**Personal care assistant robot: a padded arm with a gripper on a self-driving base**

**Who and why**
- Care homes where staff lose hours fetching drinks and small items.
- Our care-service company will build the robots, place them and repair them on site.

**Volume**
- 50 a year.

**What it must do**
- Carry 3 kg in the gripper at full reach.
- With the gripper level, reach over a 750 mm table to 600 mm ahead of the base, and to a 1,000 mm worktop.
- Grip objects 20 to 90 mm wide, and keep hold if power fails.
- Drive at 0.8 m/s or more, and climb and hold on a 10° ramp.
- Stay upright with the loaded arm out to any side, also in an emergency stop.
- Work 8 hours on a charge, on a 48 V system.

**Limits**
- Footprint at most 900 x 650 mm.
- Mass at most 95 kg.

**People around it**
- Residents will lean on it and touch it. The arm must be soft all over and wipe clean with disinfectant.
- The base stops when pushed with 50 N anywhere around its edge.
- One stop button halts all motion. Staff can then move the base by hand.
- To satisfy ISO 13482.

**Must fit**
- At least three drinks bottles, 58 mm in diameter.
- One tablet, 188 x 208 x 9 mm.
- Our dock: three contact bars at 160, 178 and 196 mm above the floor.
- Floors up to 5 mm out of level between wheels.

**Service**
- Our technicians use hand tools. A joint must come out without soldering.

**Shop and suppliers**
- A small machine builder with milling, turning, sawing and an electronics bench. Regular suppliers cover sheet metal, castings, forgings, plastics, rubber, printing, coating and circuit boards.

# The design

**What 3 kg at arm's length means**

The table sets the arm's length. With the gripper level, the last pitch joint must stand well ahead of the shoulder. Links of 290 mm (shoulder to elbow), 320 mm (elbow to wrist) and 420 mm (wrist to fingertips) give 1,030 mm. The shoulder sits 600 mm high and 265 mm behind the bumper's front. Six axes let the gripper stay level while it turns to a person.

The load case is the arm stretched out level. I estimate 14.4 kg beyond the shoulder, centred 0.48 m out, which gives 68 N m. The payload adds 3 x 9.81 x 0.99 = 29 N m. The shoulder therefore holds 97 N m.

**Where the axle goes**

The same case decides the base. With the arm forward, I estimate the centre of mass 146 mm ahead of the base's middle. An axle at the middle with castors at the tail would tip over. Castors at both ends would cure that, but could lift the drive wheels on an uneven floor.

So the two drive wheels stand 240 mm ahead of the middle and two castors carry the tail. The centre of mass then lies about 94 mm behind the axle and 265 mm high, and the base tips at 9.81 x 94 / 265 = 3.5 m/s². The wheel brakes give 8 N m each: 16 / 0.075 / 88 kg = 2.4 m/s². Brakes half as strong again would tip it.

Each castor hangs on a sprung arm with ±2° of travel, about ±3.5 mm at the swivel. The swivels stand 166 mm to each side. A castor reaches 67.5 mm from its swivel, so at 160 mm it would strike the battery as it turns inward.

**Three joint sizes**

One small joint throughout would fail: it is rated 51 N m against the shoulder's 97. One large joint throughout would add about 28 N m of dead weight at the shoulder and leave only 15 N m in hand. Three sizes fit the loads. Motor torque is taken at 70% gear efficiency.

| Axis | Needs, N m | Reducer rated for average load, N m | Motor gives, N m |
|---|---|---|---|
| J1 | about 39, turning on a ramp | 140 | 157 |
| J2 | 97, or 119 when accelerating | 140 | 157 |
| J3 | about 54 | 64 | 84 |
| J4, J5 | about 19 | 51 | 52 |
| J6 | about 3, load 100 mm off axis | 51 | 52 |

J1 could be smaller by torque. It shares J2's unit because its output bearing also carries the arm's 97 N m tilting moment.

Each joint is a hollow cartridge: frameless motor, strain wave reducer, spring-applied brake, two absolute encoders and a drive board. J2's 2 N m brake holds 320 N m through the 160:1 gear, before losses. Housings and shafts are turned from 6061 aluminium, which suits 50 robots a year without castings.

**Links beside the joint**

A fork round each pitch joint would put metal on both sides and widen the arm. Instead two half barrels stand side by side, and each link is a plate on one side only. The price is twist and sideways bending. The upper arm is therefore a milled 7075 box, 72 mm wide, with 8 mm walls and a lid both screwed and bonded. Hubs and crank are 7075 too. Cheeks, cups and the lid are 6061.

**A skin that people can lean on**

A sewn cover would have seams that hold dirt. I use moulded foam cushions with a closed skin, bonded to 2 mm carriers of sintered PA12. They are 8 mm thick round the arm, 6 mm on the head, and 4 mm on the gripper ring and on the roof-shaped ends that let the next link swing by. The carriers are polygons in section, so the foam cannot creep round. Their screws stay in reach through holes in the foam. Between a roof and the neighbour's barrel 3 to 6 mm is left. The eyes are rubber and the camera pod is sintered polyurethane, as both would be hard spots in PA12.

**Gripper**

One geared servo closes two fingers through equal meshing gears. Its 12 N m peak gives 6 N m a finger, or 50 N at 120 mm from the pivot, and its spring brake is meant to keep that force. At the gripping point the fingers open to about 102 mm. A 60 mm spigot, two dowels and one locking screw hold the gripper on the arm.

**Base and shell**

A 4 mm steel floor plate keeps weight low and carries the 13 kg battery. Iron phosphate cells would hold only 1,440 Wh in its box, so it has nickel-manganese-cobalt cells: 126 of 5 Ah and 70 g weigh 9 kg and give 48 V x 45 Ah = 2,160 Wh. Posts hold an 8 mm aluminium bed plate above it. Six columns rise from there to the 12 mm plate that holds J1.

The shell is one vacuum-formed ABS skin, 2.5 mm thick. An injection mould of this size makes no sense for 50 a year, and separate panels would add seams on top, where drinks spill. Trims, holders and rack are sintered PA12, so left and right need no tools.

**Feeling a push**

Four floating ABS bumpers ring the base, each on two rubber buffers of 16 N/mm. A switch trips after 1.3 mm. That takes 16 x 1.3 = 21 N opposite a buffer and about 42 N midway between two, plus the force of the switches' plungers. A rib in each bumper's slit ties its upper and lower bands. Two laser scanners look out at 103 mm, between the end bumpers and the bed plate.

**Power, stop and cables**

The stop button and bumpers work a two-channel safety relay. It cuts motor power and the supply of every brake, while the computers stay on. Holding a release button at the rear frees the wheels and J1, and lets the fingers open.

One 5 mm cable carries power and CAN from joint to joint, with a 3.5 mm Ethernet cable beside it. Both run through the joints, as outside loops would catch on people. The in-line plug is 10 mm wide: 10 + 3.5 = 13.5 mm passes the 14 mm bushes. A joint is therefore unplugged, not unsoldered. The Ethernet plug is also 10 mm wide and does not pass beside the 5 mm cable, as 10 + 5 = 15 mm, so that cable must be drawn out of the joint first. Only the gripper camera's short lead runs outside.

**Order of assembly and service**

1. Build and run in the joint cartridges on the bench.
2. Fit posts, wheel drives and scanners to the floor plate, then the bed plate with columns and castors.
3. Fit bumpers, battery, electrics, computer tray and J1's plate.
4. Lower the fitted-out shell, then the turret through it.
5. Add the links outward, then carriers and cushions, gripper, holders and rear panel.

The floor plate comes off downward and releases battery, scanners and wheel drives.

**Check against the brief**

- **Payload 3 kg:** met by torque at every joint. Stiffness and the bearings' tilting load are to be tested.
- **Reach:** met. With the elbow raised clear of the table's edge, the level gripper reaches about 650 mm ahead, and it reaches the 1,000 mm worktop.
- **Grip 20 to 90 mm:** met for width. With the fingers pointing down and a friction of 0.6, a 58 mm bottle holds about 38 N against 29 N. A 90 mm object holds only about 22 N, so wide 3 kg loads must be carried with the gripper level until each finger has a hinged pad that lies flat, sunk in so that 90 mm still fits and the finger's sensors stay free: 2 x 50 x 0.6 = 60 N at any width, twice the weight. Hold without power isn't shown: the servo's brake must be specified to hold 12 N m at the output, and tested for what the gears' play lets go.
- **Speed:** met, 1.0 m/s.
- **Ramp:** missed where the slope starts sharply. With the wheels at its foot, it rises 134 x tan 10° = 24 mm under the floor plate's front edge, which clears 22 mm. The plate must sit higher, on shorter posts; how far has to be worked out for foot and crest. Torque is enough: it needs 11 N m; the brakes hold 16 and the motors give 22 rated. Whether the tyres grip has to be worked out for each pose of the arm: with half the weight on them they need a friction of tan 10° / 0.5 = 0.35.
- **Tipping:** met forward by estimate. With the arm sideways the centre of mass stays about 60 mm inside the wheels, and with it to the rear about 135 mm ahead of the castors. A 10° cross slope takes 265 x tan 10° = 47 mm of the 60, so the track must grow or the controller must fold the arm there. Stops while turning or with the arm in motion are to be tested. A resident who leans on the outstretched arm can tip it: sideways it takes 88 x 9.81 x 0.06 = 52 N m, about 65 N at the gripper. J2 needs a slip clutch between reducer and upper arm, with the output encoder on the arm's side, that yields before that, so below 97 + 65 x 0.99 = 161 N m, but holds 119 N m. Its setting is to be tested, and room for it has to be found in the barrel.
- **8 hours at 48 V:** to be tested, and the weakest point. The battery allows 2,160 Wh / 8 h = 270 W. Rated electronics, lights and released arm brakes take about 180 W, which leaves 90 W for driving, lifting and the converters' losses, or 36 W once the cells have aged to 80%. The computers must still average well below their rating. The cells burn more readily than iron phosphate ones, so the pack must come with the propagation test of IEC 62619: one burning cell may not set the pack on fire.
- **Footprint:** met, 790 x 580 mm.
- **Mass:** to be weighed. My first estimate was 78 kg; a sum by assemblies gives 85 kg, or 88 kg with the payload. The robot alone is 95 - 85 = 10 kg under the limit, and clutch, finger pads and the missing soft covers come on top.
- **Soft, wipe-clean arm:** missed in places. Links, head and gripper ring are padded, but the ring's buttons and socket and the cover plates in the pitch joints' gaps are hard. All of these need soft covers. In the gaps two plates turn 3 mm apart, which leaves each a cover of 1 mm; whether that is soft enough has to be tried. So have the camera pod's 3 mm wall and the fingers' 2.5 mm of rubber over PA12. The 5 mm holes over the carriers' screws hold dirt and need soft plugs. Disinfectant resistance is to be tested.
- **50 N push:** missed along the upper edge, at 98 to 114 mm. The buffers sit at 84 mm and the switches at 50 mm, so a push up there tilts the skin away from its switch. Switches are needed above the buffers too, and room for them has to be found. The rest is to be tested, above all the corners.
- **Stop and hand movement:** met by the circuit. ISO 13482 is to be tested.
- **Bottles, tablet, dock:** met, with four 60 mm wells, a rack with a 189 x 9.3 mm slot, and contacts at 160, 178 and 196 mm in a rear window.
- **Uneven floor:** missed with the arm stretched. With the arm folded, the castors' travel covers 5 mm. Stretched forward, they are so lightly loaded that their arms rest on the stops and one castor may lift. They need more downward travel, to be worked out with new springs.
- **Service:** to be tested. No joint needs soldering, but drawing the power cable and then the Ethernet plug out of a joint is tight work. J6 comes out together with its coupling, as both cables end in the contact block there. Cushions are bonded, so a torn one takes its carrier along.

**Not yet safe to lean on**

The model that follows has none of the changes asked for above. All of them hold up its release; without those for tipping, grip, bumpers and hard spots, residents could be hurt.

design.py (build123d, millimetres) builds the pieces and their assembly, and ends with product, the parts list, where each made piece names the folder of its shop programs. Its other words: bodies: what moves as one, the first standing still; joins: how the copies of a body hold; joints: a tree, each at 0 in the pose drawn; stops: copies that meet at the end of a range; couples: gears, screws, belts and cables; rolls: how it runs on the floor; springs: their two ends; cables: drawn only; order: each copy with the way it comes from, and how far; show: about six seconds of the product at work; along: threaded on before the wire is fixed; yearly: how many are made in a year; spec: the ratings, loads, sizes and flows of such a product; drives: what moves each axis; tools: tool points with their payload. Part 1 of 6:

FILE: design.py
"""A personal care robot: a padded six-axis arm with a two-finger gripper on a self-driving base.

The robot drives toward -y, and +x is its left.
"""
import math
from bisect import bisect
from collections import namedtuple
from contextlib import contextmanager
from functools import cache

from build123d import *


# ---------------------------------------------------------------- axes
J1_Y, J1_Z = -130, 478  # the upright axis, and the gap between base and turret
SHOULDER, UPPER, ELBOW, FORE, WRIST, REACH = 122, 290, 180, 140, 140, 280  # from each axis or gap to the next; the last to the fingertips
POSE = (0, -56, 93, 25, 34, 20)  # from upright; a positive pitch leans forward
RANGE = (170, 110, 115, 170, 115, 170)  # to each side; the controller keeps the arm off the base and the floor
SPEED = (90, 90, 100, 170, 170, 170)

# ---------------------------------------------------------------- screws and holes
PITCH = {3: 0.5, 4: 0.7, 5: 0.8, 6: 1, 8: 1.25}
CLEAR = {3: 3.4, 4: 4.5, 5: 5.5, 6: 6.6, 8: 9}
COUNTERBORE = {3: 6, 4: 8, 5: 10, 6: 11}
CAP_HEAD = {3: (5.5, 3), 4: (7, 4), 5: (8.5, 5), 6: (10, 6), 8: (13, 8)}  # ISO 4762
BUTTON_HEAD = {3: (5.7, 1.65), 4: (7.6, 2.2), 5: (9.5, 2.75), 6: (10.5, 3.3)}  # ISO 7380
SUNK_HEAD = {8: 17.9}  # ISO 10642
CLINCH_NUT = (5.4, 0.9, 7.9, 2)  # M4: shank and body, each with its length
PAN_HEAD = {2.9: (5.5, 2.4), 3.5: (6.6, 2.9)}  # tapping screws
PILOT = {2.9: 2.3, 3.5: 2.8}
SLIP, BOND, PRINT_PLAY, LEAD_IN = 0.03, 0.04, 0.3, 0.5  # play of a pilot, of a bonded seat and of a sintered one; chamfer
# Every screw in metal and every nut is set with medium thread locker.

# ---------------------------------------------------------------- joint drives
# A drive's z = 0 is the reducer's seat, and +z points to its output.
# The reducers are of the high-torque series; rated is their limit for the average load, and the motors give more than that at 70% efficiency.
Reducer = namedtuple("Reducer", "unit ratio rated peak od flange pcd screw body depth out length bore shaft face out_pcd out_n out_screw in_d in_pcd grams")
Motor = namedtuple("Motor", "torque od stack length gap bore rim grams")
Frame = namedtuple("Frame", "name flange pcd n screw spigot brake_pcd brake_od brake_torque bearing_d bearing_od bearing_kn shaft_bore mouth flats lead_r")
MOTOR_85 = Motor(1.4, 85, 13, 24, 63, 51, 2.2, (164, 168, 120))
MOTOR_70 = Motor(0.75, 70, 10, 20, 51, 40, 2, (89, 103, 72))
FRAME_118 = Frame("large", 118, 109, 8, 5, 100, 92.5, 85, 2, 50, 65, 6.1, 42, 43, 48, 37.5)
FRAME_100 = Frame("small", 100, 92, 6, 4, 84, 77, 70, 1, 40, 52, 3.4, 34, 35, 38, 31)
AIR_GAP, MAGNET_LAP = 0.6, 2
FLANGE_T, SPIGOT_L, COLLAR_L, HOUSING_WALL = 8, 4, 13, 3.5
SEAT_T, SEAT_SPIGOT, BEARING_B, BRAKE_L, BRAKE_FLANGE, LEAD_HOLE, LEAD_ANGLE = 6.5, 1.5, 7, 13, 3, 4, 180
LEAD_BORE, LEAD_L = 3.6, SEAT_SPIGOT + SEAT_T + BRAKE_L  # sleeving of the motor lead
SHAFT_CUP, SHAFT_WEB, FLATS_L = 3, 4, 13
TUBE_D, TUBE_BORE, TUBE_L, TUBE_JOURNALS, TUBE_BUSH, RING_H = 18, 15, 108, (3.5, 26), (5, 0.5, 1), 5  # journals: front and rear length; bush: length, wall and lip
TUBE_BEARING, TUBE_SEAT, DISC_HUB = (17, 26, 5), (4.5, 11.5), 5  # a 6803 centres the tube's rear end in the rotor shaft; its seat from the shaft's end; the output disc's hub lies against it
JOURNAL_D = TUBE_BEARING[0] - SLIP
MOTOR_DISC, OUTPUT_DISC, HEAD_RADII = (54, 31), 29, (23, 12.5)  # encoder discs, and where their heads read
BOARD_T, DRIVE_BOARD_D, DRIVE_BOARD_BORE, BOARD_PCD, STANDOFF = 1.6, 80, 19, 63, 6
MOTOR_PADS = (35, 4.8, 1.55)  # radius, pitch and hole
TAIL_R, TAIL_H, TAIL_HOLE, BRAKE_LEAD = 29, 5, 19, (31, 45)  # the bus's soldered tails come in at +y and go on at -y; the brake's lead: radius, angle
TAIL_WIRES = ((-2.2, 1.7, 1.9), (2.2, 1.7, 1.9), (-3.6, -1.7, 1.1), (-1.2, -1.7, 0.8), (1.2, -1.7, 0.8), (3.6, -1.7, 1.1))  # across, outward, hole
LINE_PLUG = (10, 28)  # a mated pair; it passes the tubes and bushes beside the other cable
LINE_PLUGS = {  # in which link each lies, its middle, and the way that the cable runs
    "J1": ("base", (0, -140, 250), (0, 0, 1)), "J2": ("turret", (67, -3, 59), (2, -1, -6)), "J3": ("upper arm", (67, -2, 62), (0, 0, 1)), "J4": ("elbow", (55, -1, 40), (-4, 5, 6)),
    "J5": ("forearm", (56, 8, 48), (3, 2, -6)), "J6": ("wrist", (40, -6, 50), (-1, 3, 0)), "data": ("upper arm", (67, 2, 230), (0, 0, 1))}


class Drive:
    """A joint cartridge: its three sizes, and the heights that follow from them."""

    def __init__(self, name, gear, motor, frame):
        self.name, self.gear, self.motor, self.frame = name, gear, motor, frame
        self.input = gear.out + 1 - gear.length
        self.stack_top = self.input - 3
        self.stack_foot = self.stack_top - motor.stack
        self.rear = self.stack_foot - (motor.length - motor.stack) / 2 - 2.5
        self.mount = self.rear + SPIGOT_L
        self.brake = self.rear - SEAT_T
        self.shaft_end = self.brake - BRAKE_L - 0.5
        self.board = self.brake - BRAKE_L - STANDOFF
        self.from_rear = motor.od > gear.body  # the way that the stator goes in
        self.stator_bore = motor.od + 0.05
        self.neck = motor.od - 2 * motor.rim + 2
        self.rear_bore = self.stator_bore if self.from_rear else self.neck
        self.pilot = gear.shaft + 5
        self.grip = 12.5 - 1.5 * gear.out_screw  # of a link under its 12 mm screws


LARGE = Drive("large", Reducer(25, 160, 140, 229, 115, 9, 102, 4, 90, 27.5, 21, 55.5, 29, 35, 76, 57, 12, 4, 42, 35.5, (1428, 420, 200)), MOTOR_85, FRAME_118)
MEDIUM = Drive("medium", Reducer(20, 160, 64, 120, 95, 8, 84, 3, 74, 25.5, 19, 51.5, 21, 26, 62, 46, 8, 4, 34, 27.5, (938, 276, 120)), MOTOR_70, FRAME_100)
SMALL = Drive("small", Reducer(17, 100, 51, 70, 84, 7, 74, 3, 64, 28.5, 20, 56.5, 19, 24, 54, 40, 12, 3, 32, 25.5, (680, 200, 120)), MOTOR_70, FRAME_100)
DRIVES = (LARGE, LARGE, MEDIUM, SMALL, SMALL, SMALL)

# ---------------------------------------------------------------- links
# A link's origin is on its pitch axis; z runs to its neck, and its barrel lies on +x.
CHEEK_T, PLATE_T, HUB_T, CABLE_HOLE, BUSH_WALL = 14, 10, 11, 16, 1
Cheek = namedtuple("Cheek", "drive x radius foot flat end cable_z")  # x: its inner face; foot: half width from flat to end
Hub = namedtuple("Hub", "drive cheek back post_x post_y screw levels high")
TURRET_CHEEK = Cheek(LARGE, 24, 61, 47, 60, 109, 95)
ELBOW_CHEEK = Cheek(MEDIUM, 16.5, 52, 30, 64, 96, 66)
FORE_CHEEK = Cheek(SMALL, 16.5, 52, 39, 52, 93, 80)
TURRET_HUB = Hub(LARGE, TURRET_CHEEK, 42, 8, 33, 6, (19, 33), 41)
FORE_HUB = Hub(SMALL, FORE_CHEEK, 30, 4, 26, 5, (17, 30), 37)
BEAM_X, BEAM_W, BEAM_T, BEAM_WAIST, BEAM_CHANNEL = 50.5, 72, 17.5, (90, 208), 16  # in the waist and in the cables' channel it is as thin as the other plates
BOX_X, BOX_Z, BOX_WALL, BOX_CORNER, LID_T, LID_SCREWS = 12, (74, 224), 8, 9, 3, 5  # between its two joints the beam is a closed box; screws along each side
CRANK_X, CRANK_W, CRANK_CABLE_Z, CRANK_CABLE_D = 55.5, 60, 58, 14
CUP_Z, CUP_FLOOR, CUP_WALL, CUP_TOP, CUP_RIM, CUP_BEVEL, CUP_HOLE = 96, 8, 3, 144, 14, 7, 26
CUP_SCREWS, CUP_DOWELS, CUP_GRIP = ((22.5, 0), (22.5, 22), (22.5, -22), (33, 10), (33, -10)), ((22.5, 11), (22.5, -11)), 5  # two rows of M6
CUP_FOOT = (39, 18, 77)  # on the elbow's cheek, under the second row: out to x, half width, from z
CRANK = ((CRANK_X, -30), (CRANK_X + PLATE_T, -30), (CRANK_X + PLATE_T, 48, 10), (38, CUP_Z), (14, CUP_Z), (14, 74), (36, 74, 12), (CRANK_X, 48, 12))
ROLL_SEAT = CUP_TOP - SMALL.mount
ROLL_OUT = ROLL_SEAT + SMALL.gear.out

# ---------------------------------------------------------------- soft skin
FOAM, CARRIER, ROOF_T = 8, 2, 4
FLATS = 24
SEAM, BARREL_GAP, NECK_EDGE, ACCESS = 0.6, 3.5, 3, 5  # half gaps at the middle plane; the neck's rounding; holes over the screws
GAP_PLATE_T, GAP_POST, GAP_SCREW = 2, 8, 22
Gap = namedtuple("Gap", "drive y z seat thick")  # a gap plate's two posts: where they stand, and on what plate of the link
GAPS = {
    "turret": (Gap(LARGE, 24, 70, TURRET_CHEEK.x, CHEEK_T),),
    "upper arm": (Gap(LARGE, 22, 68, BEAM_X, PLATE_T), Gap(MEDIUM, 22, 60, BEAM_X, PLATE_T)),
    "elbow": (Gap(MEDIUM, 20, 56, ELBOW_CHEEK.x, CHEEK_T),),
    "forearm": (Gap(SMALL, 20, 56, FORE_CHEEK.x, CHEEK_T),),
    "wrist": (Gap(SMALL, 26, 40, CRANK_X, PLATE_T),)}
BOSS_D, BOSS_FLOOR, SEAM_FLOOR = 10, 2.5, 4
ROOF_EDGE = ((0, 0), (16, 0.14), (30, 0.44), (44, 0.69), (62, 0.9), (90, 1), (100, 1))  # round the short half from its middle: angle, and share of the way from apex to tip
End = namedtuple("End", "apex slope tip")  # the roof of the short half, and how far the orange cushions reach along the seam
Limb = namedtuple("Limb", "rows ends seam_screw screws")  # rows: z, half depth, half width, fullness; seam_screw: y, z; screws: x, y of the link's face, z
WRIST_ROWS = ((0, 66, 86, 5), (70, 61, 80, 3.6), (FORE - 1, 70, 70, 2))
LIMBS = {
    "turret": Limb(((0, 76, 92, 5), (60, 72, 86, 3.6), (SHOULDER - 2, 84, 84, 2)), (End(79, 19, 112),), (62, 112), ((31, 61, 5), (31, 47, 72))),
    "upper arm": Limb(((0, 76, 92, 5), (75, 68, 86, 4), (145, 74, 80, 2.4), (220, 63, 84, 4), (UPPER, 68, 88, 5)), (End(81, 25, 136), End(74, 23, 120)), (56, 151),
                      ((55.5, 36, 26), (28, 36, 108), (28, 36, 194), (55.5, 36, 264))),
    "elbow": Limb(((0, 68, 88, 5), (80, 61, 84, 3.6), (150, 69, 72, 2.2), (ELBOW - 1, 70, 70, 2)), (End(74, 25, 140),), (54, 162), ((23.5, 52, 5), (23.5, 30, 73))),
    "forearm": Limb(WRIST_ROWS, (End(72, 25, 114),), (54, 121), ((23.5, 52, 5), (23.5, 39, 62))),
    "wrist": Limb(WRIST_ROWS, (End(72, 25, 114),), (54, 121), ((60.5, 30, -24), (47, 30, 68))),
}

# ---------------------------------------------------------------- gripper
# Its origin is in the gap of J6; z runs to the fingertips, and +y is the top of the head.
HEAD_ROWS = ((21, 68, 68, 2), (55, 77, 71, 2.3), (90, 79, 70, 2.3), (120, 75, 68, 2.3), (143, 64, 60, 2.3), (157, 50, 50, 2.3), (166, 29, 31, 2.3))
HEAD_FOAM, RING_FOAM, HEAD_RING = 6, 4, (58, 69, 1, 21)  # ring: inner and outer radius, from, to
HEAD_CAP = ((26, 15), (32, 50), (40, 88), (55, 122), (78, 142))  # edge of the orange cap, y and z
MOUTH_HALF, MOUTH_Z = 19, 124
HEAD_SEAM, HEAD_SEAM_SIZE, CHIN_SCREW = ((-34, 15), (-44, 170)), (1.4, 0.8), 20  # between cheek and chin, y and z; width and depth; x of the screws under the chin
EYE_AT, EYE_D, PUPIL_D = (27, 42), 32, 17
BUTTON_ANGLES, BUTTON_D, SOCKET = (40, 62), 12, (34, 16, 14)
SOCKET_BOSS = (12, 4.5)  # its lead leaves along the axis, outside the circle of J6's screw heads
TOOL_Z = ROLL_OUT - WRIST
COUPLING_D, COUPLING_T, COUPLING_GROOVE, COUPLING_DOWELS = 60, 12, (3.4, 9.6, 1.5), (25, 15, 165)  # groove: from, to, depth; dowels: radius, angles
COUPLING_PLAY = 0.15  # the palm goes on by hand; the dowels locate it
PALM_Z, PALM_T, PALM_SOCKET, PALM_SCREWS, CONTACT_D = TOOL_Z + COUPLING_T, 6, 78, (-26, 26), 22
PALM = ((50, -32, 6), (50, 32, 6), (32, 58, 6), (-32, 58, 6), (-50, 32, 6), (-50, -32, 6), (-28, -42, 6), (28, -42, 6))
CONTACT_KEY, CONTACT_FLANGE, CONTACT_RECESS = (3, 1.2), (26, 1.5), (18, 3)  # a key clocks each contact block: width, height; the pads' flange; room under the pins
CONTACT_POLES = 14  # eight of Ethernet, 24 V, the stop circuit's 24 V, two returns and the CAN pair
LOCK_Z = TOOL_Z + 6.5
FORK_GAP, FORK_T, FORK_W, FORK_TOP, TONGUE_W, TONGUE_TOP = 31, 6, 72, 134, 40, 156
FORK_Y = FORK_GAP / 2 + FORK_T
MODULE, TEETH, BACKLASH, GEAR_T, PIVOT_D, DRIVE_FLATS, FINGER_SCREWS = 1.5, 30, 0.1, 6, 10, (7, 5), (-8, 8)  # flats: across, long
PIVOT_X, PIVOT_Z = MODULE * TEETH / 2, 120
FINGER_LEAN, FINGER_OPEN, FINGER_ROOT, FINGER_T, FINGER_HEEL, SLEEVE_WALL = 4.5, 24, 28, 30, (4.5, 5), 2.5  # heel: where it starts, and its rounding
GRIP_FACE = ((40, -17), (REACH - PIVOT_Z, -9.5))  # from the pivot: z and x
SLEEVE = ((38, 32, 36, 7), (66, 31, 35.5, 8), (100, 26.5, 33, 8), (128, 19.5, 29, 7.5), (146, 12.5, 24.5, 7), (156, 5, 19, 5), (REACH - PIVOT_Z, -2, 12, 3))  # z, x of the back, height, corner
SLEEVE_SCREW, BACK_WINDOW = 45, 10  # z; diameter
TIP_SENSOR, STRIP = (144, 10), (58, 132, 7, 2.5)  # z, diameter; from, to, width, depth
SERVO, SERVO_SCREWS, SERVO_BRAKE = (53, 28.5, 30), ((-33, -9.5), (-33, 9.5), (-14, -9.5), (-14, 9.5)), (22, 22, 17)  # brake: diameter, length, height of its axis
GRIP_BOARD, GRIP_BOARD_Y, GRIP_BOARD_SCREWS = (62, 24), 43, 54
GRIP_PLUGS = {"feed": (-5.7, -7.5), "servo": (6.6, -7.5), "left finger": (16.5, -7.5), "right finger": (-16.5, -7.5), "palm": (-18, 8), "buttons": (18, 8)}  # on that board
POD, POD_Z, POD_WALL, POD_SCREWS, LENS_Y, LENS_D = (84, 70, 44), 141, 3, (12, 150), -56, 14

# ---------------------------------------------------------------- hull
PLAN = ((0, -1), (0.42, -0.98), (0.72, -0.93), (0.92, -0.82), (1, -0.64), (1, -0.33), (1, 0), (1, 0.33), (1, 0.64), (0.92, 0.82), (0.72, 0.93), (0.42, 0.98), (0, 1))  # half a ring, from front to rear
NOSE = ((0, -1), (0.45, -0.995), (0.8, -0.975), (0.97, -0.88), (1, -0.66))  # the squarer front under the dishes
HULL = (  # front y, rear y; half width at front, middle and rear; height at front, middle and rear; share of the squarer front
    (-387, 387, 299, 269, 299, 120, 120, 120, 0),
    (-384, 386, 289, 263, 295, 178, 178, 182, 0),
    (-379, 380, 256, 244, 285, 232, 232, 244, 0.35),
    (-365, 362, 198, 212, 250, 288, 292, 312, 0.9),
    (-318, 342, 165, 186, 212, 345, 358, 392, 0.7),
    (-268, 362, 152, 170, 188, 392, 412, 462, 0.3),
    (-240, 368, 132, 146, 170, 408, 446, 510, 0),
    (-215, 342, 94, 108, 130, 415, 469, 531, 0),
    (-170, 285, 50, 58, 64, 426, 474, 522, 0))
SHOULDERS = {  # how far the hull swells toward its rear corners: by ring, from the middle back
    9: (0, 0, 1, 1, 0), 10: (0, 1, 4, 4, 0), 11: (0, 2, 8, 8, 1), 12: (0, 2, 10, 10, 1), 13: (0, 2, 8, 9, 1), 14: (0, 1, 5, 6, 1), 15: (0, 0, 3, 5, 1), 16: (0, 0, 3, 6, 2), 17: (0, 1, 4, 9, 3),
    18: (0, 2, 8, 13, 4), 19: (1, 6, 15, 17, 4), 20: (2, 10, 19, 18, 4), 21: (2, 9, 16, 14, 3), 22: (1, 4, 7, 6, 1)}
DECK_Z, DECK_RISE = 462, 0.21  # the flat of the deck at y = 0, and its slope
TURRET_HOLE, COLLAR_Z, COLLAR_SLOPE, COLLAR_BLEND = 178, 474, 65, 32  # the collar flares from the turret's foot into the deck
WALL, PANEL_T, GAP, TRIM_T, GLUE_LINE, FRONT_LINE = 3, 2.5, 0.7, 1.6, 0.15, 0.2
HEM, FRONT_SEAM, REAR_SEAM, REAR_TOP, DECK_SEAM = 126.2, -275, 297, 450, 120  # the last lies under the rack's lip
SECTORS, SECTOR_STEPS, SHELL_RINGS = (0, 19, 29, 38, 48, 61, 84, 118, 144, 163, 180), 8, 60  # the shell is lofted in sectors about the turret's axis, narrower where it turns more
FRONT_TRIM = ((56, 219), (92, 242), (135, 250), (183, 243), (231, 216), (262, 189), (285, 164), (300, 146))  # upper edges of the orange trims
SIDE_TRIM = ((FRONT_SEAM, 166), (-180, 186), (-60, 203), (50, 204), (160, 192), (235, 178), (REAR_SEAM, 184))
REAR_TRIM = ((0, 300), (63, 308), (127, 310), (182, 275), (243, 216), (262, 194), (300, 150))
DECK_TRIM = ((76, -150), (104, -102), (126, -55), (121, 0), (99, 90), (100, 200), (108, 255), (103, 281), (86, 292), (0, 295))  # half of the orange deck, x and y
TEARDROP = ((-92, 295), (-78, 330), (0, 381), (88, 425), (185, 455), (248, 464), (271, 446), (270, 390), (274, 318), (253, 291), (165, 268), (40, 258), (-55, 268))  # a holder, y and z
SHELF_Z, SHELF_RISE, HOLDER_LEAN, HOLDER_BACK, HOLDER_WALL, HOLDER_SCREWS, HOLDER_POST = 352, 6, 10, 148, 2.5, (110, 215), 20
SHELF = ((150, -92), (200, -74), (234, -30), (252, 25), (255, 110), (250, 200), (232, 244), (200, 257), (150, 260))
RECESS = ((-22, 0), (20, 22), (90, 50), (185, 70), (243, 72), (259, 54), (257, 0))  # along the shelf and above it
WELLS, WELL_D, WELL_DEPTH = ((212, 22), (213, 112), (207, 202)), 60, 30
HOOD = (  # on the right holder: y; height at the back wall; x and z of its shoulder; x and z of its lower edge
    (74, 366, 196, 358, 214, 316), (113, 424, 210, 408, 238, 346), (150, 456, 226, 443, 250, 366), (185, 474, 241, 463, 272, 400), (222, 485, 247, 474, 280, 408), (254, 486, 244, 475, 275, 410))
HOOD_ROOT, HOOD_BLEND, HOOD_HOLE = 132, 10, (244, 431)  # the hole's y and z
CONSOLE, CONSOLE_TOP = ((-367, 274), (-226, 498)), 502  # its face, y and z
CONSOLE_BACK, CONSOLE_EAVES, CONSOLE_HALF = ((-178, 502), (-140, 430)), ((108, 502), (150, 432)), 150  # the slopes that run down into the hull: y and z; x and z
CONSOLE_EDGE, CONSOLE_BLEND, CONSOLE_FOOT = 15, 26, (305, 4)  # how soft its edges and its root are; where it leaves the hull, and how soft its face's edge is there
DISH_SIDE, DISH_BACK = ((115, 285), (107, 502)), ((-246, 280), (-174, 430))  # x and z; y and z
DISH_Z, DISH_DEPTH, DISH_LIP, DISH_CORNER, DISH_EDGE = 290, 16, (8, 34), 26, 13  # the floor sinks between these distances from the outside
DISH_SCREWS = (  # size, and the ray that finds each: in the back, the floor and the side
    *((size, (x, -300, z), (0, 1, 0)) for size, x, z in ((3.5, 141, 398), (3.5, 148, 312), (2.9, 158, 349), (2.9, 174, 310))),
    *((2.9, (x, y, 330), (0, 0, -1)) for x, y in ((166, -290), (138, -300))), *((2.9, (140, y, z), (-1, 0, 0)) for y, z in ((-298, 322), (-252, 410))))
DISH_BRACKET, DISH_STAND = 4, 7  # its walls, and how far they stand behind the dish
DISPLAY, DISPLAY_AT, MIC, MIC_AT, POWER_AT, DOME_AT, DOME = (126, 212), 118, (80, 28), (-82, 238), (-92, 18), (85, -202), (42, 45)  # on the console: across, and up its face; for the dome, on its top, x and y
CAMERA_PLATE, CAMERA_SLOTS, FISHEYE_Z, PLATE_SCREWS = (54, 151, 242), (167.5, 185.5), 224, (31, 213)
SLOT = (80, 13)
DEPTH_CAMERA, CAMERA_SCREWS = (90, 25, 25), (-22.5, 22.5)
CAMERA_BACK, CAMERA_TILT, CAMERA_SPREAD = -347, 15, 20  # the crease of their bracket; the lower one looks up and the upper one down
SPEAKER_AT, GRILLE_D, SONAR_Z, SONAR_FRONT, SONAR_SIDE, SONAR_REAR, SONAR_HOLE, BEZEL_D = (107, 196), 54, 146, (118, 248), 25, 118, 25, 31
CHARGE_WINDOW, STOP_Y, STOP_SINK, CAP_D = (48, 150, 265), 342, 11, 15
STAYS = {"front": ((172, -500, 222), (0, 1, 0)), "side front": ((500, -112, 222), (-1, 0, 0)), "side rear": ((500, 160, 208), (-1, 0, 0)), "rear": ((156, 500, 266), (0, -1, 0))}  # where their screws are
REAR_LUG, TAIL_LEGS = ((85, 432), (85, 462)), (130, 265)  # the rear panel's upper screw and its root on the tail, x and z; y of the tail's screws, under the rack
FIXTURE_HOLE = (60, 160)  # under the side trim, y and z: the router's third screw
LEG_X, STAY_W, SHEET_T, PAD_DEPTH = 36, 20, 2, 4.3
RACK_Y, RACK_HALF, RACK_SCREWS, TABLET, TABLET_LEAN = (112, 284), 100, (165, 225), (188, 9, 208), 19
BOTTLE = ((0, 0), (28, 0, 4), (29, 30), (26, 42), (29, 54), (29, 112), (24, 128), (13, 144), (13, 156), (0, 156))

# ---------------------------------------------------------------- castor and stop button, as sold
SWIVEL_CASTOR_PLATE_D = 75  # wheel diameter
SWIVEL_CASTOR_PLATE_W = 25  # tread width
SWIVEL_CASTOR_PLATE_H = 100  # total height, floor to plate top
SWIVEL_CASTOR_PLATE_PL = 77  # plate length
SWIVEL_CASTOR_PLATE_PW = 67  # plate width
SWIVEL_CASTOR_PLATE_PT = 2.5  # plate thickness
SWIVEL_CASTOR_PLATE_HX = 61.5  # bolt holes apart, along the plate's length
SWIVEL_CASTOR_PLATE_HY = 51.5  # bolt holes apart, along its width
SWIVEL_CASTOR_PLATE_HOLE = 8.2  # bolt hole
SWIVEL_CASTOR_PLATE_OFF = 30  # axle behind the swivel axis
SWIVEL_CASTOR_PLATE_HUB = 32  # hub length, between the fork's legs
SWIVEL_CASTOR_PLATE_AXLE = 8  # axle bolt
SWIVEL_CASTOR_PLATE_T = 2.5  # fork sheet thickness
SWIVEL_CASTOR_PLATE_RACE = 50  # diameter of the swivel bearing
SWIVEL_CASTOR_PLATE_RH = 9  # height of the swivel bearing
EMERGENCY_STOP_D = 22  # threaded body in the hole
EMERGENCY_STOP_COLLAR = 29.5  # collar diameter
EMERGENCY_STOP_COLLAR_H = 11  # collar height
EMERGENCY_STOP_HEAD = 40  # mushroom head diameter
EMERGENCY_STOP_HEAD_H = 19  # head height
EMERGENCY_STOP_RISE = 39  # head's top above the panel, without a key
EMERGENCY_STOP_TRAVEL = 5  # travel to the latch
EMERGENCY_STOP_KEY_D = 0  # lock barrel in the head, 0 for twist release
EMERGENCY_STOP_PANEL = 2  # panel thickness that it is drawn for
EMERGENCY_STOP_MAX_PANEL = 5  # thickest panel
EMERGENCY_STOP_NUT = 29  # fixing ring diameter
EMERGENCY_STOP_NUT_H = 6  # fixing ring height
EMERGENCY_STOP_DEEP = 47  # depth behind the panel's front, without solder tabs
EMERGENCY_STOP_BLOCK_W = 10  # width of one contact block
EMERGENCY_STOP_BLOCK_L = 38  # length of the contact blocks
EMERGENCY_STOP_BLOCKS = 2  # contact blocks side by side
EMERGENCY_STOP_SCREW = 5.5  # head of a terminal screw, turned from behind (0: solder tabs)
EMERGENCY_STOP_TERM_W = 0  # solder tab's width (0: screw terminals)
EMERGENCY_STOP_TERM_T = 0  # solder tab's thickness
EMERGENCY_STOP_TERM_L = 0  # solder tab's length

# ---------------------------------------------------------------- chassis
# The bumpers lead every fixed part by 4 or more, and their switches trip after 1.3; the scanners slow the base to 0.1 m/s before it comes so near.
SKIRT, SKIRT_Z, BUMPER_SEAM = ((34, 3), (56, -6), (74, -8), (100, -6), (122, -3)), (40, 114), 335  # z and inset
LIDAR_NOTCH, BUMPER_SLIT, SIDE_SLIT = (238, 98), (214, 60, 66), 250  # half width and z; half width, from and to; half length
RIB_NOSE, RIB_SHOULDER, END_RIB_INSET, SIDE_RIB_INSET, SIDE_RIB_HALF, BUMPER_TRAVEL = -6, -4, 13, 25, 320, 6.5  # insets in the slit, beyond it and at the back; half length; room behind it
RIB_Z, RIB_T, RIB_WINDOW_Y = BUMPER_SLIT[1], BUMPER_SLIT[2] - BUMPER_SLIT[1], -369  # the back of the windows for the floor sensors
FLOOR_Z, FLOOR_T, FLOOR_INSET, TOE = 22, 4, 6, (3, 18, 12)  # toe guard: from inset, to inset, height
BED_Z, BED_T, BED_INSET, LIGHT = 108, 8, 8, (-1, 18, 10)  # the plate that carries the pedestal; the light strip as the toe guard
FLOOR_TOP, BED_TOP = FLOOR_Z + FLOOR_T, BED_Z + BED_T
POST, BUFFER, BUFFER_Z, SWITCH_Z, SWITCH_REACH, END_POST_X, SIDE_POST_Y, TIE_POST_AT = 20, (20, 25), 84, 50, 20.5, 120, (-280, 118), (45, 290)
POSTS = {"Bumper post": 96, "Post": BED_Z, "Tie post": BED_Z}  # their tops: those of the end bumpers stay under the scan plane
WHEEL_D, WHEEL_W, WHEEL_Y, WHEEL_X, RIM_D, AXLE_D, KEY = 150, 40, -240, 192, 110, 17, (5, 2.3)  # DIN 6885 key
ARCH_R, ARCH_HALF, ARCH_WALL, ARCH_LUG = 84, 23, 1.6, (14, 90, 3)  # inside; lug: width, out to, thickness
BRACKET, BRACKET_X, BRACKET_SCREWS, GEARMOTOR, GEAR_PILOT, GEAR_PCD = (116, 12), 176, 50, (62, 146), 40, 52
CASTOR_AT, CASTOR_ROOM = (166, 245), 146  # a castor that turns inward clears the battery
CASTOR_H, CASTOR_PLATE, CASTOR_HOLES = SWIVEL_CASTOR_PLATE_H, (SWIVEL_CASTOR_PLATE_PL, SWIVEL_CASTOR_PLATE_PW, SWIVEL_CASTOR_PLATE_PT), (SWIVEL_CASTOR_PLATE_HX, SWIVEL_CASTOR_PLATE_HY)
CASTOR_AXLE = Pos(-SWIVEL_CASTOR_PLATE_OFF, 0, SWIVEL_CASTOR_PLATE_D / 2 - CASTOR_H)
ARM_PIVOT_Z, ARM_REACH, ARM_BODY, ARM_SEAT, ARM_SWING, ARM_PLAY = 96, 100, (40, 114, 20), (75, 52, 60, 143), 2, 0.5  # from pivot to castor; seat: width, start, step, end; degrees
ARM_LUG, ARM_LUG_SCREWS, ARM_PIN = (12, 40, 23), 14, (10, 60)
SPRING, SPRING_AT, SPRING_ROD, END_WASHER = (4.5, 23, 4, 41, 38), 45, (10, 60), (26, 3)  # wire, outside, active coils, free and fitted length; ahead of the pivot
COLUMN, COLUMN_X, COLUMN_Y = 30, 72, (-200, -60, 295)
COLUMNS = ("Front column", "Column", "Rear column")
J1_SEAT = J1_Z + 2 - LARGE.gear.out
SPINE_T, SPINE_HALF, SPINE_Y, SPINE_TOP = 12, 100, (-215, 310), J1_SEAT + LARGE.mount
SPINE_Z = SPINE_TOP - SPINE_T
BATTERY, BATTERY_Y, BATTERY_SOCKET, STRAP_Y, STRAP_W, STRAP_SCREW = (190, 305, 160), 117.5, (22, 139), 110, 40, 116
TRAY, TRAY_Y, TRAY_POSTS, TRAY_LIFT, COMPUTERS = (296, 290), 105, ((138, -28), (138, 188)), 80, ((68, 35), (68, 175))
LIDAR, LIDAR_Y, LIDAR_SCREWS, LIDAR_RISER, LIDAR_ROOM = (60, 80), 340, 40, (50, 15), 54  # it scans 62 above its foot, at z 103, between the bumper's notch and the bed plate
LIDAR_Z, SPACER = FLOOR_TOP + LIDAR_RISER[1], (5.3, 10, 8)  # camera bracket and charging block stand on spacers, over the lidars' caps
FRONT_SENSOR_AT, FRONT_SENSOR_DIP, REAR_SENSOR_AT, SENSOR_HOLE = (158, -353, 77), 27, (158, 335), 14  # the front ones see the floor through the bumper's slit, 265 ahead of the axle
FAN, FAN_AT, FILTER_T = (60, 25, 50), (-105, -318), 5
SWITCH_PANEL, SWITCH_PANEL_Z, ISOLATOR_X, ISOLATOR, ISOLATOR_BLOCK = (52, 48, 50), 237, 22, (30, 4, 12), (40, 40, 34)  # in the charging window: half length, height, width; collar, its height, barrel
HATS = {"strap": (BATTERY[0] / 2 + 1, FLOOR_TOP + BATTERY[2] - BED_TOP, STRAP_SCREW), "switch": (*SWITCH_PANEL[:2], COLUMN_X)}  # half length, height, and where their screws are
POWER_BOARD, POWER_BOARD_Y, POWER_BOARD_SCREWS, CHARGER, CHARGER_Y, CONTACTS_Z = (120, 90), -265, (110, 80), (80, 36, 80), 342, (36, 54, 72)
POWER_PLUGS = {  # on the power board
    "charger": (-42, 37), "battery": (-22, 37), "contactor": (-2, 37), "arm": (16, 36), "right wheel": (32, 37), "left wheel": (44, 37), "12 V": (-30, 5), "24 V": (-16, 5),
    "safety relay": (-51, 5), "right lights": (-52, -26), "right speaker": (-42, -38), "front sonars": (-29, -38), "floor sensors": (-13, -38), "front lidar": (2, -38),
    "button": (14, -38), "lamp": (28, -38), "left speaker": (42, -38), "left lights": (52, -26), "rear sonars": (52, -16), "wheel logic": (52, -6), "host": (50, 5)}
BED_WAYS, WAY_D = ((0, -165), (0, 291), (-108, 312), (125, -88), (-125, -88)), 30  # holes for cables
EAR, EAR_T = 12, 2
UNITS = {  # bought boxes with two ears: size, and places
    "Wheel driver": ((70, 110, 32), [(138, -172), (-138, -172)]),
    "Converter 24 V": ((60, 100, 32), [(180, 20)]),
    "Converter 12 V": ((60, 100, 36), [(-180, 20)]),
    "Fuse block": ((50, 86, 32), [(0, -85)]),
    "Safety relay": ((23, 100, 75), [(-168, 145)]),
    "Network switch": ((40, 95, 28), [(172, 135)]),
    "Contactor": ((50, 50, 60), [(115, -285)])}
JACKS = {"Network switch": ((19, 17), 4, (11, 12, 13)), "Fuse block": ((28, 24), 3, (8, 12, 8))}  # two rows on top: pitch, how many in a row, size
COMPUTER, FLOOR_SENSOR = (112, 112, 50), (20, 20, 16)


# ================================================================ sketches and holes
UP, DOWN = (Align.CENTER, Align.CENTER, Align.MIN), (Align.CENTER, Align.CENTER, Align.MAX)
Bore = namedtuple("Bore", "at d deep kind through")  # at: on the face, with z out of it; kind: drill, flat, sink, ream, bore or tap


def outline(*runs):
    """A face in XY through corners (u, v) or (u, v, radius); a list among them is a smooth run."""
    edges, ends = [], []
    for run in runs:
        if isinstance(run, list):
            edges.append(Edge.make_spline([Vector(p) for p in run]))
        ends.append((run[0], run[-1]) if isinstance(run, list) else (run[:2], run[:2]))
    edges += [Edge.make_line(a[1], b[0]) for a, b in zip(ends, ends[1:] + ends[:1]) if a[1] != b[0]]
    face = Face(Wire(edges))
    for u, v, radius in (run for run in runs if isinstance(run, tuple) and len(run) == 3):
        face = face.fillet_2d(radius, [face.vertices().sort_by_distance((u, v, 0))[0]])
    return face if face.normal_at().Z > 0 else -face


def along_x(face, start, end):
    """An outline in (y, z), drawn out along x."""
    return Solid.extrude(Plane.YZ.offset(start) * face, (end - start, 0, 0))


def along_y(face, start, end):
    """An outline in (x, z), drawn out along y."""
    return Solid.extrude(Plane.XZ.offset(-start) * face, (0, end - start, 0))


def along_z(face, start, end):
    return Solid.extrude(Plane.XY.offset(start) * face, (0, 0, end - start))


def block(x, y, z):
    """A box between pairs of coordinates."""
    return Solid.make_box(*(abs(b - a) for a, b in (x, y, z)), Plane((min(x), min(y), min(z))))


def rod(place, d, start, end):
    """A cylinder along the z of a place."""
    return Solid.make_cylinder(d / 2, abs(end - start), Plane(place * Pos(0, 0, min(start, end))))


def broken(profile):
    """A turned profile's points (r, z); a third number chamfers that corner."""
    points = []
    for before, corner, after in zip(profile[-1:] + profile, profile, profile[1:] + profile[:1]):
        steps = [(Vector(p[:2]) - Vector(corner[:2])).normalized() * corner[2] for p in (before, after)] if len(corner) > 2 else [Vector()]
        points += [(round(corner[0] + s.X, 3), round(corner[1] + s.Y, 3)) for s in steps]
    return points


def half_section(profile):
    return Plane.XZ * outline(*broken(profile))


def facing(point, way):
    """A place at the point, with its z along the way."""
    return Plane(point, z_dir=way).location


def circle_of(count, pcd, z=0, start=0, down=False):
    return [Rot(0, 0, start + 360 * k / count) * Pos(pcd / 2, 0, z) * Rot(180 * down, 0, 0) for k in range(count)]


def holes(places, d, deep, kind="drill", through=True):
    return [Bore(place, d, deep, kind, through) for place in places]


def tapped(places, size, deep, through=False):
    return holes(places, size, deep, "tap", through)


def counterbored(places, size, thick, grip):
    return holes(places, CLEAR[size], thick) + holes(places, COUNTERBORE[size], thick - grip, "flat", False)


def drilled(bores):
    """What a list of holes takes away. Under a blind thread the core hole goes two pitches deeper."""
    cuts = [rod(b.at, b.d, -b.deep - 0.5 * b.through, 0.5) for b in bores]
    cuts += [Solid.make_cone(b.d / 2, SUNK_HEAD[b.d - 1] / 2 + 0.5, rise := (SUNK_HEAD[b.d - 1] - b.d) / 2 + 0.5, Plane(b.at * Pos(0, 0, 0.5 - rise))) for b in bores if b.kind == "sink"]
    return cuts + [rod(b.at, round(b.d - PITCH[b.d], 1), -b.deep - 2 * PITCH[b.d], -b.deep) for b in bores if b.kind == "tap" and not b.through]


def through(rows, count):
    """Rows at even steps on a smooth curve through the given ones."""
    rates = [[v - u for u, v in zip(a, b)] for a, b in zip(rows, rows[1:])]
    slopes = [rates[0], *([(p + q) / 2 for p, q in zip(a, b)] for a, b in zip(rates, rates[1:])), rates[-1]]
    steps = [(k := min(int(s), len(rates) - 1), s - k) for s in (i * len(rates) / (count - 1) for i in range(count))]
    return [blend(rows[k], rows[k + 1], slopes[k], slopes[k + 1], t, 1) for k, t in steps]


def eased(rows, z):
    """The row at z, on curves that never overshoot and run out level at both ends."""
    rates = [[(v - u) / (b[0] - a[0]) for u, v in zip(a, b)] for a, b in zip(rows, rows[1:])]
    level = [1] + [0] * (len(rows[0]) - 1)
    slopes = [level, *([2 * p * q / (p + q) if p * q > 0 else 0 for p, q in zip(a, b)] for a, b in zip(rates, rates[1:])), level]
    k = max(i for i in range(len(rates)) if rows[i][0] <= z or i == 0)
    step = rows[k + 1][0] - rows[k][0]
    return blend(rows[k], rows[k + 1], slopes[k], slopes[k + 1], min((z - rows[k][0]) / step, 1), step)[1:]


def blend(first, second, rate_a, rate_b, t, step):
    return [(1 + 2 * t) * (1 - t) ** 2 * a + t * (1 - t) ** 2 * step * p + t * t * (3 - 2 * t) * b + t * t * (t - 1) * step * q for a, b, p, q in zip(first, second, rate_a, rate_b)]


def arch(z, deep, wide, n, side):
    """Half of a superellipse at height z, from +x round by y = side * deep to -x."""
    turns = [k * math.pi / 12 for k in range(13)]
    reach = [(abs(math.cos(t)) ** n + abs(math.sin(t)) ** n) ** (-1 / n) for t in turns]
    points = [(wide * r * math.cos(t), side * deep * r * math.sin(t), z) for t, r in zip(turns, reach)]
    pace = deep * math.pi / 12
    return Edge.make_spline(points, [(0, side * pace, 0), (0, -side * pace, 0)], parameters=list(range(13)), scale=False)


def spot(solid, start, way):
    """Where a ray meets a solid: a place with z along the normal and x level."""
    point, normal = min(solid.find_intersection_points(Axis(start, way)), key=lambda hit: (hit[0] - Vector(start)).dot(Vector(way)))
    normal = normal if normal.dot(Vector(way)) < 0 else -normal
    return Plane(point, x_dir=Vector(0, 0, 1).cross(normal), z_dir=normal).location


# ================================================================ standard parts
def make_cap_screw(size, length):
    d, high = CAP_HEAD[size]
    with BuildPart() as screw:
        revolve(half_section([(0, -length), (size / 2, -length), (size / 2, 0), (d / 2, 0), (d / 2, high), (0, high)]), Axis.Z)
        with BuildSketch(Plane.XY.offset(high)):
            RegularPolygon(0.4 * size, 6, major_radius=False)
        extrude(amount=-0.55 * high, mode=Mode.SUBTRACT)
    return screw.part


def make_button_screw(size, length):
    d, high = BUTTON_HEAD[size]
    with BuildPart() as screw:
        revolve(half_section([(0, -length), (size / 2, -length), (size / 2, 0), (d / 2, 0), (d / 2, 0.3 * high), (0.28 * d, high), (0, high)]), Axis.Z)
        with BuildSketch(Plane.XY.offset(high)):
            RegularPolygon(0.31 * size, 6, major_radius=False)
        extrude(amount=-0.6 * high, mode=Mode.SUBTRACT)
    return screw.part


def make_sunk_screw(size, length):
    d = SUNK_HEAD[size]
    with BuildPart() as screw:
        revolve(half_section([(0, -length), (size / 2, -length, 0.1 * size), (size / 2, (size - d) / 2), (d / 2, 0), (0, 0)]), Axis.Z)
        with BuildSketch():
            RegularPolygon(0.31 * size, 6, major_radius=False)
        extrude(amount=-0.38 * size, mode=Mode.SUBTRACT)
    return screw.part


def make_tapping_screw(size, length):
    d, high = PAN_HEAD[size]
    with BuildPart() as screw:
        revolve(half_section([(0, -length), (0.1 * size, -length), (size / 2, 0.8 * size - length), (size / 2, 0), (d / 2, 0), (d / 2, high, 0.4 * high), (0, high)]), Axis.Z)
        with BuildSketch(Plane.XY.offset(high)):
            Rectangle(size, 0.2 * size)
            Rectangle(0.2 * size, size)
        extrude(amount=-0.55 * high, mode=Mode.SUBTRACT)
    return screw.part


def make_set_screw(size, length):
    with BuildPart() as screw:
        revolve(half_section([(0, -length), (size / 2, -length, 0.1 * size), (size / 2, 0), (0, 0)]), Axis.Z)
        with BuildSketch():
            RegularPolygon(size / 4, 6, major_radius=False)
        extrude(amount=-0.6 * size, mode=Mode.SUBTRACT)
    return screw.part


def make_dowel(d, length):
    with BuildPart() as dowel:
        Cylinder(d / 2, length, align=UP)
        chamfer(dowel.edges().filter_by(GeomType.CIRCLE), 0.1 * d)
    return dowel.part


def make_nut(size, flats, high):
    with BuildPart() as nut:
        with BuildSketch():
            RegularPolygon(flats / 2, 6, major_radius=False)
            Circle(size / 2, mode=Mode.SUBTRACT)
        extrude(amount=high)
    return nut.part


def make_clinch_nut():
    shank, deep, body, high = CLINCH_NUT
    with BuildPart() as nut:
        revolve(half_section([(2, -deep), (shank / 2, -deep), (shank / 2, 0), (body / 2, 0), (body / 2, high), (2, high)]), Axis.Z)
    return nut.part


def make_ring(bore, d, high):
    """A washer, a bush or, with no bore, a disc magnet."""
    with BuildPart() as ring:
        Cylinder(d / 2, high, align=UP)
        if bore:
            Hole(bore / 2)
    return ring.part


def make_cable_bush(hole, long, wall=BUSH_WALL, lip=1.5):
    """A ribbed nylon bush that is pushed into a hole up to its flange."""
    bore, rim = hole / 2 - wall, hole / 2 + 0.02
    with BuildPart() as bush:
        revolve(half_section([(bore, BUSH_WALL, 0.5), (bore, -long, 0.3 * wall), (rim, -long, 0.4 * wall), (rim, 0), (rim + lip, 0), (rim + lip, BUSH_WALL, 0.3)]), Axis.Z)
    return bush.part


def make_line_plug():
    d, long = LINE_PLUG
    with BuildPart() as plug:
        revolve(half_section([(0, -long / 2), (d / 2, -long / 2, 1.5), (d / 2, -0.3), (d / 2 - 0.5, 0), (d / 2, 0.3), (d / 2, long / 2, 1.5), (0, long / 2)]), Axis.Z)
    return plug.part


def make_standoff(size, flats, length, stud):
    corner, neck, relief = 0.59 * flats, size / 2 - 0.65 * PITCH[size], 1.5 * PITCH[size]
    with BuildPart() as standoff:
        revolve(half_section([(0, -stud), (size / 2, -stud, 0.6 * PITCH[size]), (size / 2, -relief), (neck, -relief), (neck, 0), (corner, 0, 0.08 * flats), (corner, length, 0.08 * flats), (0, length)]), Axis.Z)
        with BuildSketch():
            RegularPolygon(flats / 2, 6, major_radius=False, rotation=30)
        extrude(amount=length, both=True, mode=Mode.INTERSECT)
        with Locations((0, 0, length)):
            Hole(size / 2, 1.5 * size if size == 3 else 2 * size)
    return standoff.part


# ================================================================ joint drives
def flange_screws(drive, z):
    return circle_of(12, drive.gear.pcd, z)


def output_screws(drive, z):
    return circle_of(drive.gear.out_n, drive.gear.out_pcd, z)


def rotor_screws(drive, z):
    return circle_of(6, drive.gear.in_pcd, z, down=True)


def mount_screws(drive, z):
    return circle_of(drive.frame.n, drive.frame.pcd, z, 22.5 * (drive.frame.n == 8), down=True)


def cup_screws(z):
    return circle_of(FRAME_100.n, FRAME_100.pcd, z, 30)


def brake_screws(frame, z):
    return circle_of(6, frame.brake_pcd, z, 15, down=True)


def board_posts(z):
    return circle_of(3, BOARD_PCD, z, down=True)


def lead_way(frame, z):
    return circle_of(1, 2 * frame.lead_r, z, LEAD_ANGLE, down=True)


def make_reducer_housing(drive):
    gear = drive.gear
    with BuildPart() as case:
        revolve(half_section([(gear.shaft / 2 + 0.45, -gear.depth), (gear.body / 2, -gear.depth, 0.8), (gear.body / 2, 0), (gear.od / 2, 0), (gear.od / 2, gear.flange), (gear.body / 2, gear.flange),
                              (gear.body / 2, gear.out - 1, 0.8), (gear.face / 2 + 0.45, gear.out - 1), (gear.face / 2 + 0.45, 2), (gear.shaft / 2 + 0.45, 2)]), Axis.Z)
        with Locations(*flange_screws(drive, gear.flange)):
            Hole(gear.screw / 2 + 0.25, gear.flange)
    return case.part


def make_reducer_output(drive):
    gear = drive.gear
    with BuildPart() as disc:
        revolve(half_section([(gear.shaft / 2 + 0.45, 2.3), (gear.face / 2, 2.3, 0.5), (gear.face / 2, gear.out, 0.5), (drive.pilot / 2, gear.out), (drive.pilot / 2, gear.out - 1),
                              (gear.shaft / 2 + 0.45, gear.out - 1)]), Axis.Z)
        with Locations(*output_screws(drive, gear.out)):
            Hole(gear.out_screw / 2, 1.5 * gear.out_screw)
    return disc.part


def make_reducer_input(drive):
    gear = drive.gear
    with BuildPart() as shaft:
        revolve(half_section([(gear.bore / 2, drive.input), (gear.in_d / 2, drive.input), (gear.in_d / 2, -gear.depth - 0.4), (gear.shaft / 2, -gear.depth - 0.4),
                              (gear.shaft / 2, gear.out + 1, 0.5), (gear.bore / 2, gear.out + 1, 0.5)]), Axis.Z)
        with Locations(*rotor_screws(drive, drive.input)):
            Hole(1.5, 4.5)
    return shaft.part


def make_stator(motor):
    with BuildPart() as stack:
        Cylinder(motor.od / 2, motor.stack, align=UP)
        Hole(motor.gap / 2)
        with PolarLocations(motor.gap / 2, 18):
            Box(2.4, 1.2, motor.stack, align=UP, mode=Mode.SUBTRACT)  # slot mouths
    return stack.part


def make_windings(motor):
    tall, outer, inner = (motor.length - motor.stack) / 2, motor.od / 2 - motor.rim, motor.gap / 2 + 1.3
    with BuildPart() as windings:
        for root, end in ((0, -tall), (motor.stack, motor.stack + tall)):
            revolve(half_section([(inner, root), (outer, root), (outer, end, 0.3 * tall), (inner, end, 0.3 * tall)]), Axis.Z)
            with Locations((0, 0, end)), PolarLocations((outer + inner) / 2, 18):
                Box(outer - inner + 2, 0.5 + motor.od / 150, 1.5 * tall, mode=Mode.SUBTRACT)  # between the coils
    return windings.part


def make_rotor(motor):
    outer = motor.gap / 2 - AIR_GAP
    with BuildPart() as rotor:
        with Locations((0, 0, motor.stack / 2)):
            Cylinder(outer, motor.stack + 2 * MAGNET_LAP)
            with PolarLocations(outer, 20):
                Box(1.1 * (outer - motor.bore / 2), 0.5, motor.length, mode=Mode.SUBTRACT)  # between the magnets
        Hole(motor.bore / 2)
    return rotor.part


def make_bearing_ring(d, od, wide, outer):
    middle, section = (d + od) / 4, (od - d) / 2
    seat, shoulder = (od / 2, middle + 0.15 * section) if outer else (d / 2, middle - 0.15 * section)
    with BuildPart() as ring:
        revolve(half_section([(shoulder, 0), (seat, 0, 0.3), (seat, wide, 0.3), (shoulder, wide)]), Axis.Z)
    return ring.part


def make_rotor_bearing_ring(frame, outer):
    return make_bearing_ring(frame.bearing_d, frame.bearing_od, BEARING_B, outer)


def make_brake_body(frame):
    """Springs, coil and armature in one ring; z = 0 lies on the brake seat and clamps the bearing's outer ring."""
    bore, rim, body, relief, disc = frame.bearing_d / 2 + 0.5, frame.spigot / 2 - 0.5, frame.brake_od / 2, frame.bearing_od / 2 - 1.5, frame.bearing_od / 2 + 1.5
    with BuildPart() as brake:
        revolve(half_section([(bore, -0.8), (relief, -0.8), (relief, 0), (rim, 0), (rim, -BRAKE_FLANGE), (body, -BRAKE_FLANGE), (body, -BRAKE_L, 0.5), (bore, -BRAKE_L),
                              (bore, -5.2), (disc, -5.2), (disc, -2.8), (bore, -2.8)]), Axis.Z)
        add(drilled(holes(brake_screws(frame, -BRAKE_FLANGE), CLEAR[3], BRAKE_FLANGE) + holes(lead_way(frame, -BRAKE_L), LEAD_HOLE, BRAKE_L)), mode=Mode.SUBTRACT)
        with Locations(*board_posts(-BRAKE_L)):
            Hole(1.5, 6.8)
    return brake.part


def make_brake_disc(frame):
    with BuildPart() as disc:
        with BuildSketch() as bore:
            Circle(frame.bearing_d / 2 + 0.02)
            Rectangle(frame.flats + 0.06, frame.bearing_od, mode=Mode.INTERSECT)
        with Locations((0, 0, -4)):
            Cylinder(frame.bearing_od / 2 + 1, 2)
        extrude(bore.sketch, amount=-BRAKE_L, mode=Mode.SUBTRACT)
    return disc.part


def make_motor_disc(frame):
    hub = (frame.mouth - BOND) / 2
    with BuildPart() as disc:
        revolve(half_section([(MOTOR_DISC[1] / 2, -1), (MOTOR_DISC[0] / 2, -1), (MOTOR_DISC[0] / 2, 0), (hub, 0), (hub, 4, 0.3), (hub - 1.2, 4), (hub - 1.2, 0), (MOTOR_DISC[1] / 2, 0)]), Axis.Z)
    return disc.part


def make_output_disc():
    bore = (JOURNAL_D + BOND) / 2
    with BuildPart() as disc:
        revolve(half_section([(bore, -1), (OUTPUT_DISC / 2, -1), (OUTPUT_DISC / 2, 0), (bore + 1.2, 0), (bore + 1.2, DISC_HUB), (bore, DISC_HUB, 0.3)]), Axis.Z)
    return disc.part

def make_encoder_head():
    with BuildPart() as head:
        Box(5, 7, 3, align=UP)
        with Locations((0, 0, 3)):
            Box(3, 4, 0.6, mode=Mode.SUBTRACT)  # window
    return head.part


def drive_housing_profile(drive):
    gear, frame = drive.gear, drive.frame
    waist, floor, flange = max(gear.body, drive.motor.od) / 2 + HOUSING_WALL, -gear.depth - 1, drive.mount + FLANGE_T
    stator, neck, spigot = drive.stator_bore / 2, drive.neck / 2, (frame.spigot - SLIP) / 2
    outside = [(gear.od / 2, 0, LEAD_IN), (gear.od / 2, -COLLAR_L), (waist, -COLLAR_L), (waist, flange), (frame.flange / 2, flange), (frame.flange / 2, drive.mount, LEAD_IN),
               (spigot, drive.mount), (spigot, drive.rear, LEAD_IN)]
    seat = [(stator, drive.stack_top), (neck, drive.stack_top), (neck, floor)] if drive.from_rear else [(neck, drive.stack_foot), (stator, drive.stack_foot), (stator, floor, LEAD_IN)]
    return [*outside, (drive.rear_bore / 2, drive.rear, 0.3), *seat, (gear.body / 2 + 0.01, floor), (gear.body / 2 + 0.01, 0, LEAD_IN)]


def drive_housing_holes(drive):
    gear, frame = drive.gear, drive.frame
    bores = tapped(flange_screws(drive, 0), gear.screw, 17 - gear.flange) + tapped(brake_screws(frame, drive.rear), 3, 7.5) + tapped(mount_screws(drive, drive.mount), frame.screw, FLANGE_T, True)
    return bores + (holes([p * Rot(180, 0, 0) for p in cup_screws(drive.mount)], CLEAR[frame.screw], FLANGE_T) if drive is SMALL else [])


def make_drive_housing(drive):
    with BuildPart() as housing:
        revolve(half_section(drive_housing_profile(drive)), Axis.Z)
        add(drilled(drive_housing_holes(drive)), mode=Mode.SUBTRACT)
    return housing.part


def rotor_shaft_profile(drive):
    gear, frame = drive.gear, drive.frame
    seat, journal, collar = (drive.motor.bore - SLIP) / 2, (frame.bearing_d - SLIP) / 2, drive.motor.bore / 2 + 2
    shoulder, lip, web, step = drive.stack_top + MAGNET_LAP, drive.input + SHAFT_CUP, drive.input - SHAFT_WEB, drive.brake + BEARING_B
    mouth = [(frame.mouth / 2, drive.shaft_end, 0.3), (frame.mouth / 2, drive.shaft_end + TUBE_SEAT[1]), (frame.shaft_bore / 2, drive.shaft_end + TUBE_SEAT[1])]
    return [(collar, lip, LEAD_IN), (collar, shoulder), (seat, shoulder), *([(seat, step), (journal, step)] if seat > journal else []), (journal, drive.shaft_end, LEAD_IN),
            *mouth, (frame.shaft_bore / 2, web), (gear.bore / 2, web), (gear.bore / 2, drive.input), (gear.in_d / 2 + 0.01, drive.input), (gear.in_d / 2 + 0.01, lip, 0.3)]


def rotor_shaft_holes(drive):
    return holes([p * Rot(180, 0, 0) for p in rotor_screws(drive, drive.input)], CLEAR[3], SHAFT_WEB)


def make_rotor_shaft(drive):
    with BuildPart() as shaft:
        revolve(half_section(rotor_shaft_profile(drive)), Axis.Z)
        add(drilled(rotor_shaft_holes(drive)), mode=Mode.SUBTRACT)
        with Locations((0, 0, drive.shaft_end)), PolarLocations(drive.frame.flats / 2 + 2, 2):
            Box(4, drive.frame.flats, FLATS_L, align=UP, mode=Mode.SUBTRACT)  # flats for the brake disc
    return shaft.part


def brake_seat_profile(drive):
    rim, spigot, seat = drive.frame.spigot / 2 - 0.5, (drive.rear_bore - SLIP) / 2, (drive.frame.bearing_od + BOND) / 2
    return [(spigot, SEAT_SPIGOT, 0.3), (spigot, 0), (rim, 0), (rim, -SEAT_T, LEAD_IN), (seat, -SEAT_T, 0.3), (seat, BEARING_B - SEAT_T), (seat - 1.5, BEARING_B - SEAT_T), (seat - 1.5, SEAT_SPIGOT)]


def brake_seat_holes(drive):
    return holes(brake_screws(drive.frame, -SEAT_T), CLEAR[3], SEAT_T) + holes(lead_way(drive.frame, -SEAT_T), LEAD_HOLE, SEAT_T + SEAT_SPIGOT)


def make_brake_seat(drive):
    with BuildPart() as seat:
        revolve(half_section(brake_seat_profile(drive)), Axis.Z)
        add(drilled(brake_seat_holes(drive)), mode=Mode.SUBTRACT)
    return seat.part


def pilot_ring_profile(drive):
    """It centres the next link on the reducer's output, and carries the cable tube's front end."""
    rim, room, bore = (drive.pilot - SLIP) / 2, drive.gear.shaft / 2 + 0.5, (JOURNAL_D + BOND) / 2
    shoulder = RING_H - TUBE_JOURNALS[0]
    return [(rim, RING_H, LEAD_IN), (rim, -1, 0.3), (room, -1), (room, shoulder), (bore, shoulder, 0.2), (bore, RING_H)]


def make_pilot_ring(drive):
    with BuildPart() as ring:
        revolve(half_section(pilot_ring_profile(drive)), Axis.Z)
    return ring.part


def make_cable_tube():
    (front, rear), journal = TUBE_JOURNALS, JOURNAL_D / 2
    with BuildPart() as tube:
        revolve(half_section([(TUBE_BORE / 2, 0), (journal, 0, 0.3), (journal, -front), (TUBE_D / 2, -front), (TUBE_D / 2, rear - TUBE_L), (journal, rear - TUBE_L), (journal, -TUBE_L, 0.3),
                              (TUBE_BORE / 2, -TUBE_L)]), Axis.Z)
    return tube.part


def tube_seat_profile(frame):
    """z = 0 is the rotor shaft's end."""
    rim, seat, shoulder, (start, end) = (frame.mouth - BOND) / 2, (TUBE_BEARING[1] + BOND) / 2, DISC_HUB + TUBE_BEARING[2], TUBE_SEAT
    return [(rim, end, 0.3), (rim, start, 0.3), (seat, start, 0.3), (seat, shoulder), (seat - 1.2, shoulder), (seat - 1.2, end)]


def make_tube_seat(frame):
    with BuildPart() as seat:
        revolve(half_section(tube_seat_profile(frame)), Axis.Z)
    return seat.part


def tail_holes(side):
    return [(x, side * (TAIL_R + out), d) for x, out, d in TAIL_WIRES]


def make_drive_board():
    with BuildPart() as board:
        with BuildSketch():
            Circle(DRIVE_BOARD_D / 2)
            Circle(DRIVE_BOARD_BORE / 2, mode=Mode.SUBTRACT)
            with PolarLocations(BOARD_PCD / 2, 3):
                Circle(1.6, mode=Mode.SUBTRACT)
            with Locations((-MOTOR_PADS[0], 0)), GridLocations(0, MOTOR_PADS[1], 1, 3):
                Circle(MOTOR_PADS[2] / 2, mode=Mode.SUBTRACT)
            add([disc(*hole) for hole in tail_holes(1) + tail_holes(-1)], mode=Mode.SUBTRACT)
        extrude(amount=BOARD_T)
    return board.part


# ================================================================ links
def pitch_seat(cheek):
    """Where a pitch drive lies in its link: the output looks along -x."""
    return Pos(cheek.x + cheek.drive.mount, 0, 0) * Rot(0, -90, 0)


def output_holes(drive, face, thick=PLATE_T):
    """Pilot bore and screws of a plate that lies on an output; face: on the output, with z away from it."""
    return holes([face * Pos(0, 0, thick)], drive.pilot, thick, "bore") + counterbored([face * p for p in output_screws(drive, thick)], drive.gear.out_screw, thick, drive.grip)


def carrier_screws(name):
    """On the link's two edges."""
    return [facing((x, side * y, z), (0, side, 0)) for x, y, z in LIMBS[name].screws for side in (1, -1)]


def gap_screws(name, end=0):
    gap = GAPS[name][end]
    return [facing((gap.seat + gap.thick, side * gap.y, abs(end * UPPER - gap.z)), (1, 0, 0)) for side in (1, -1)]
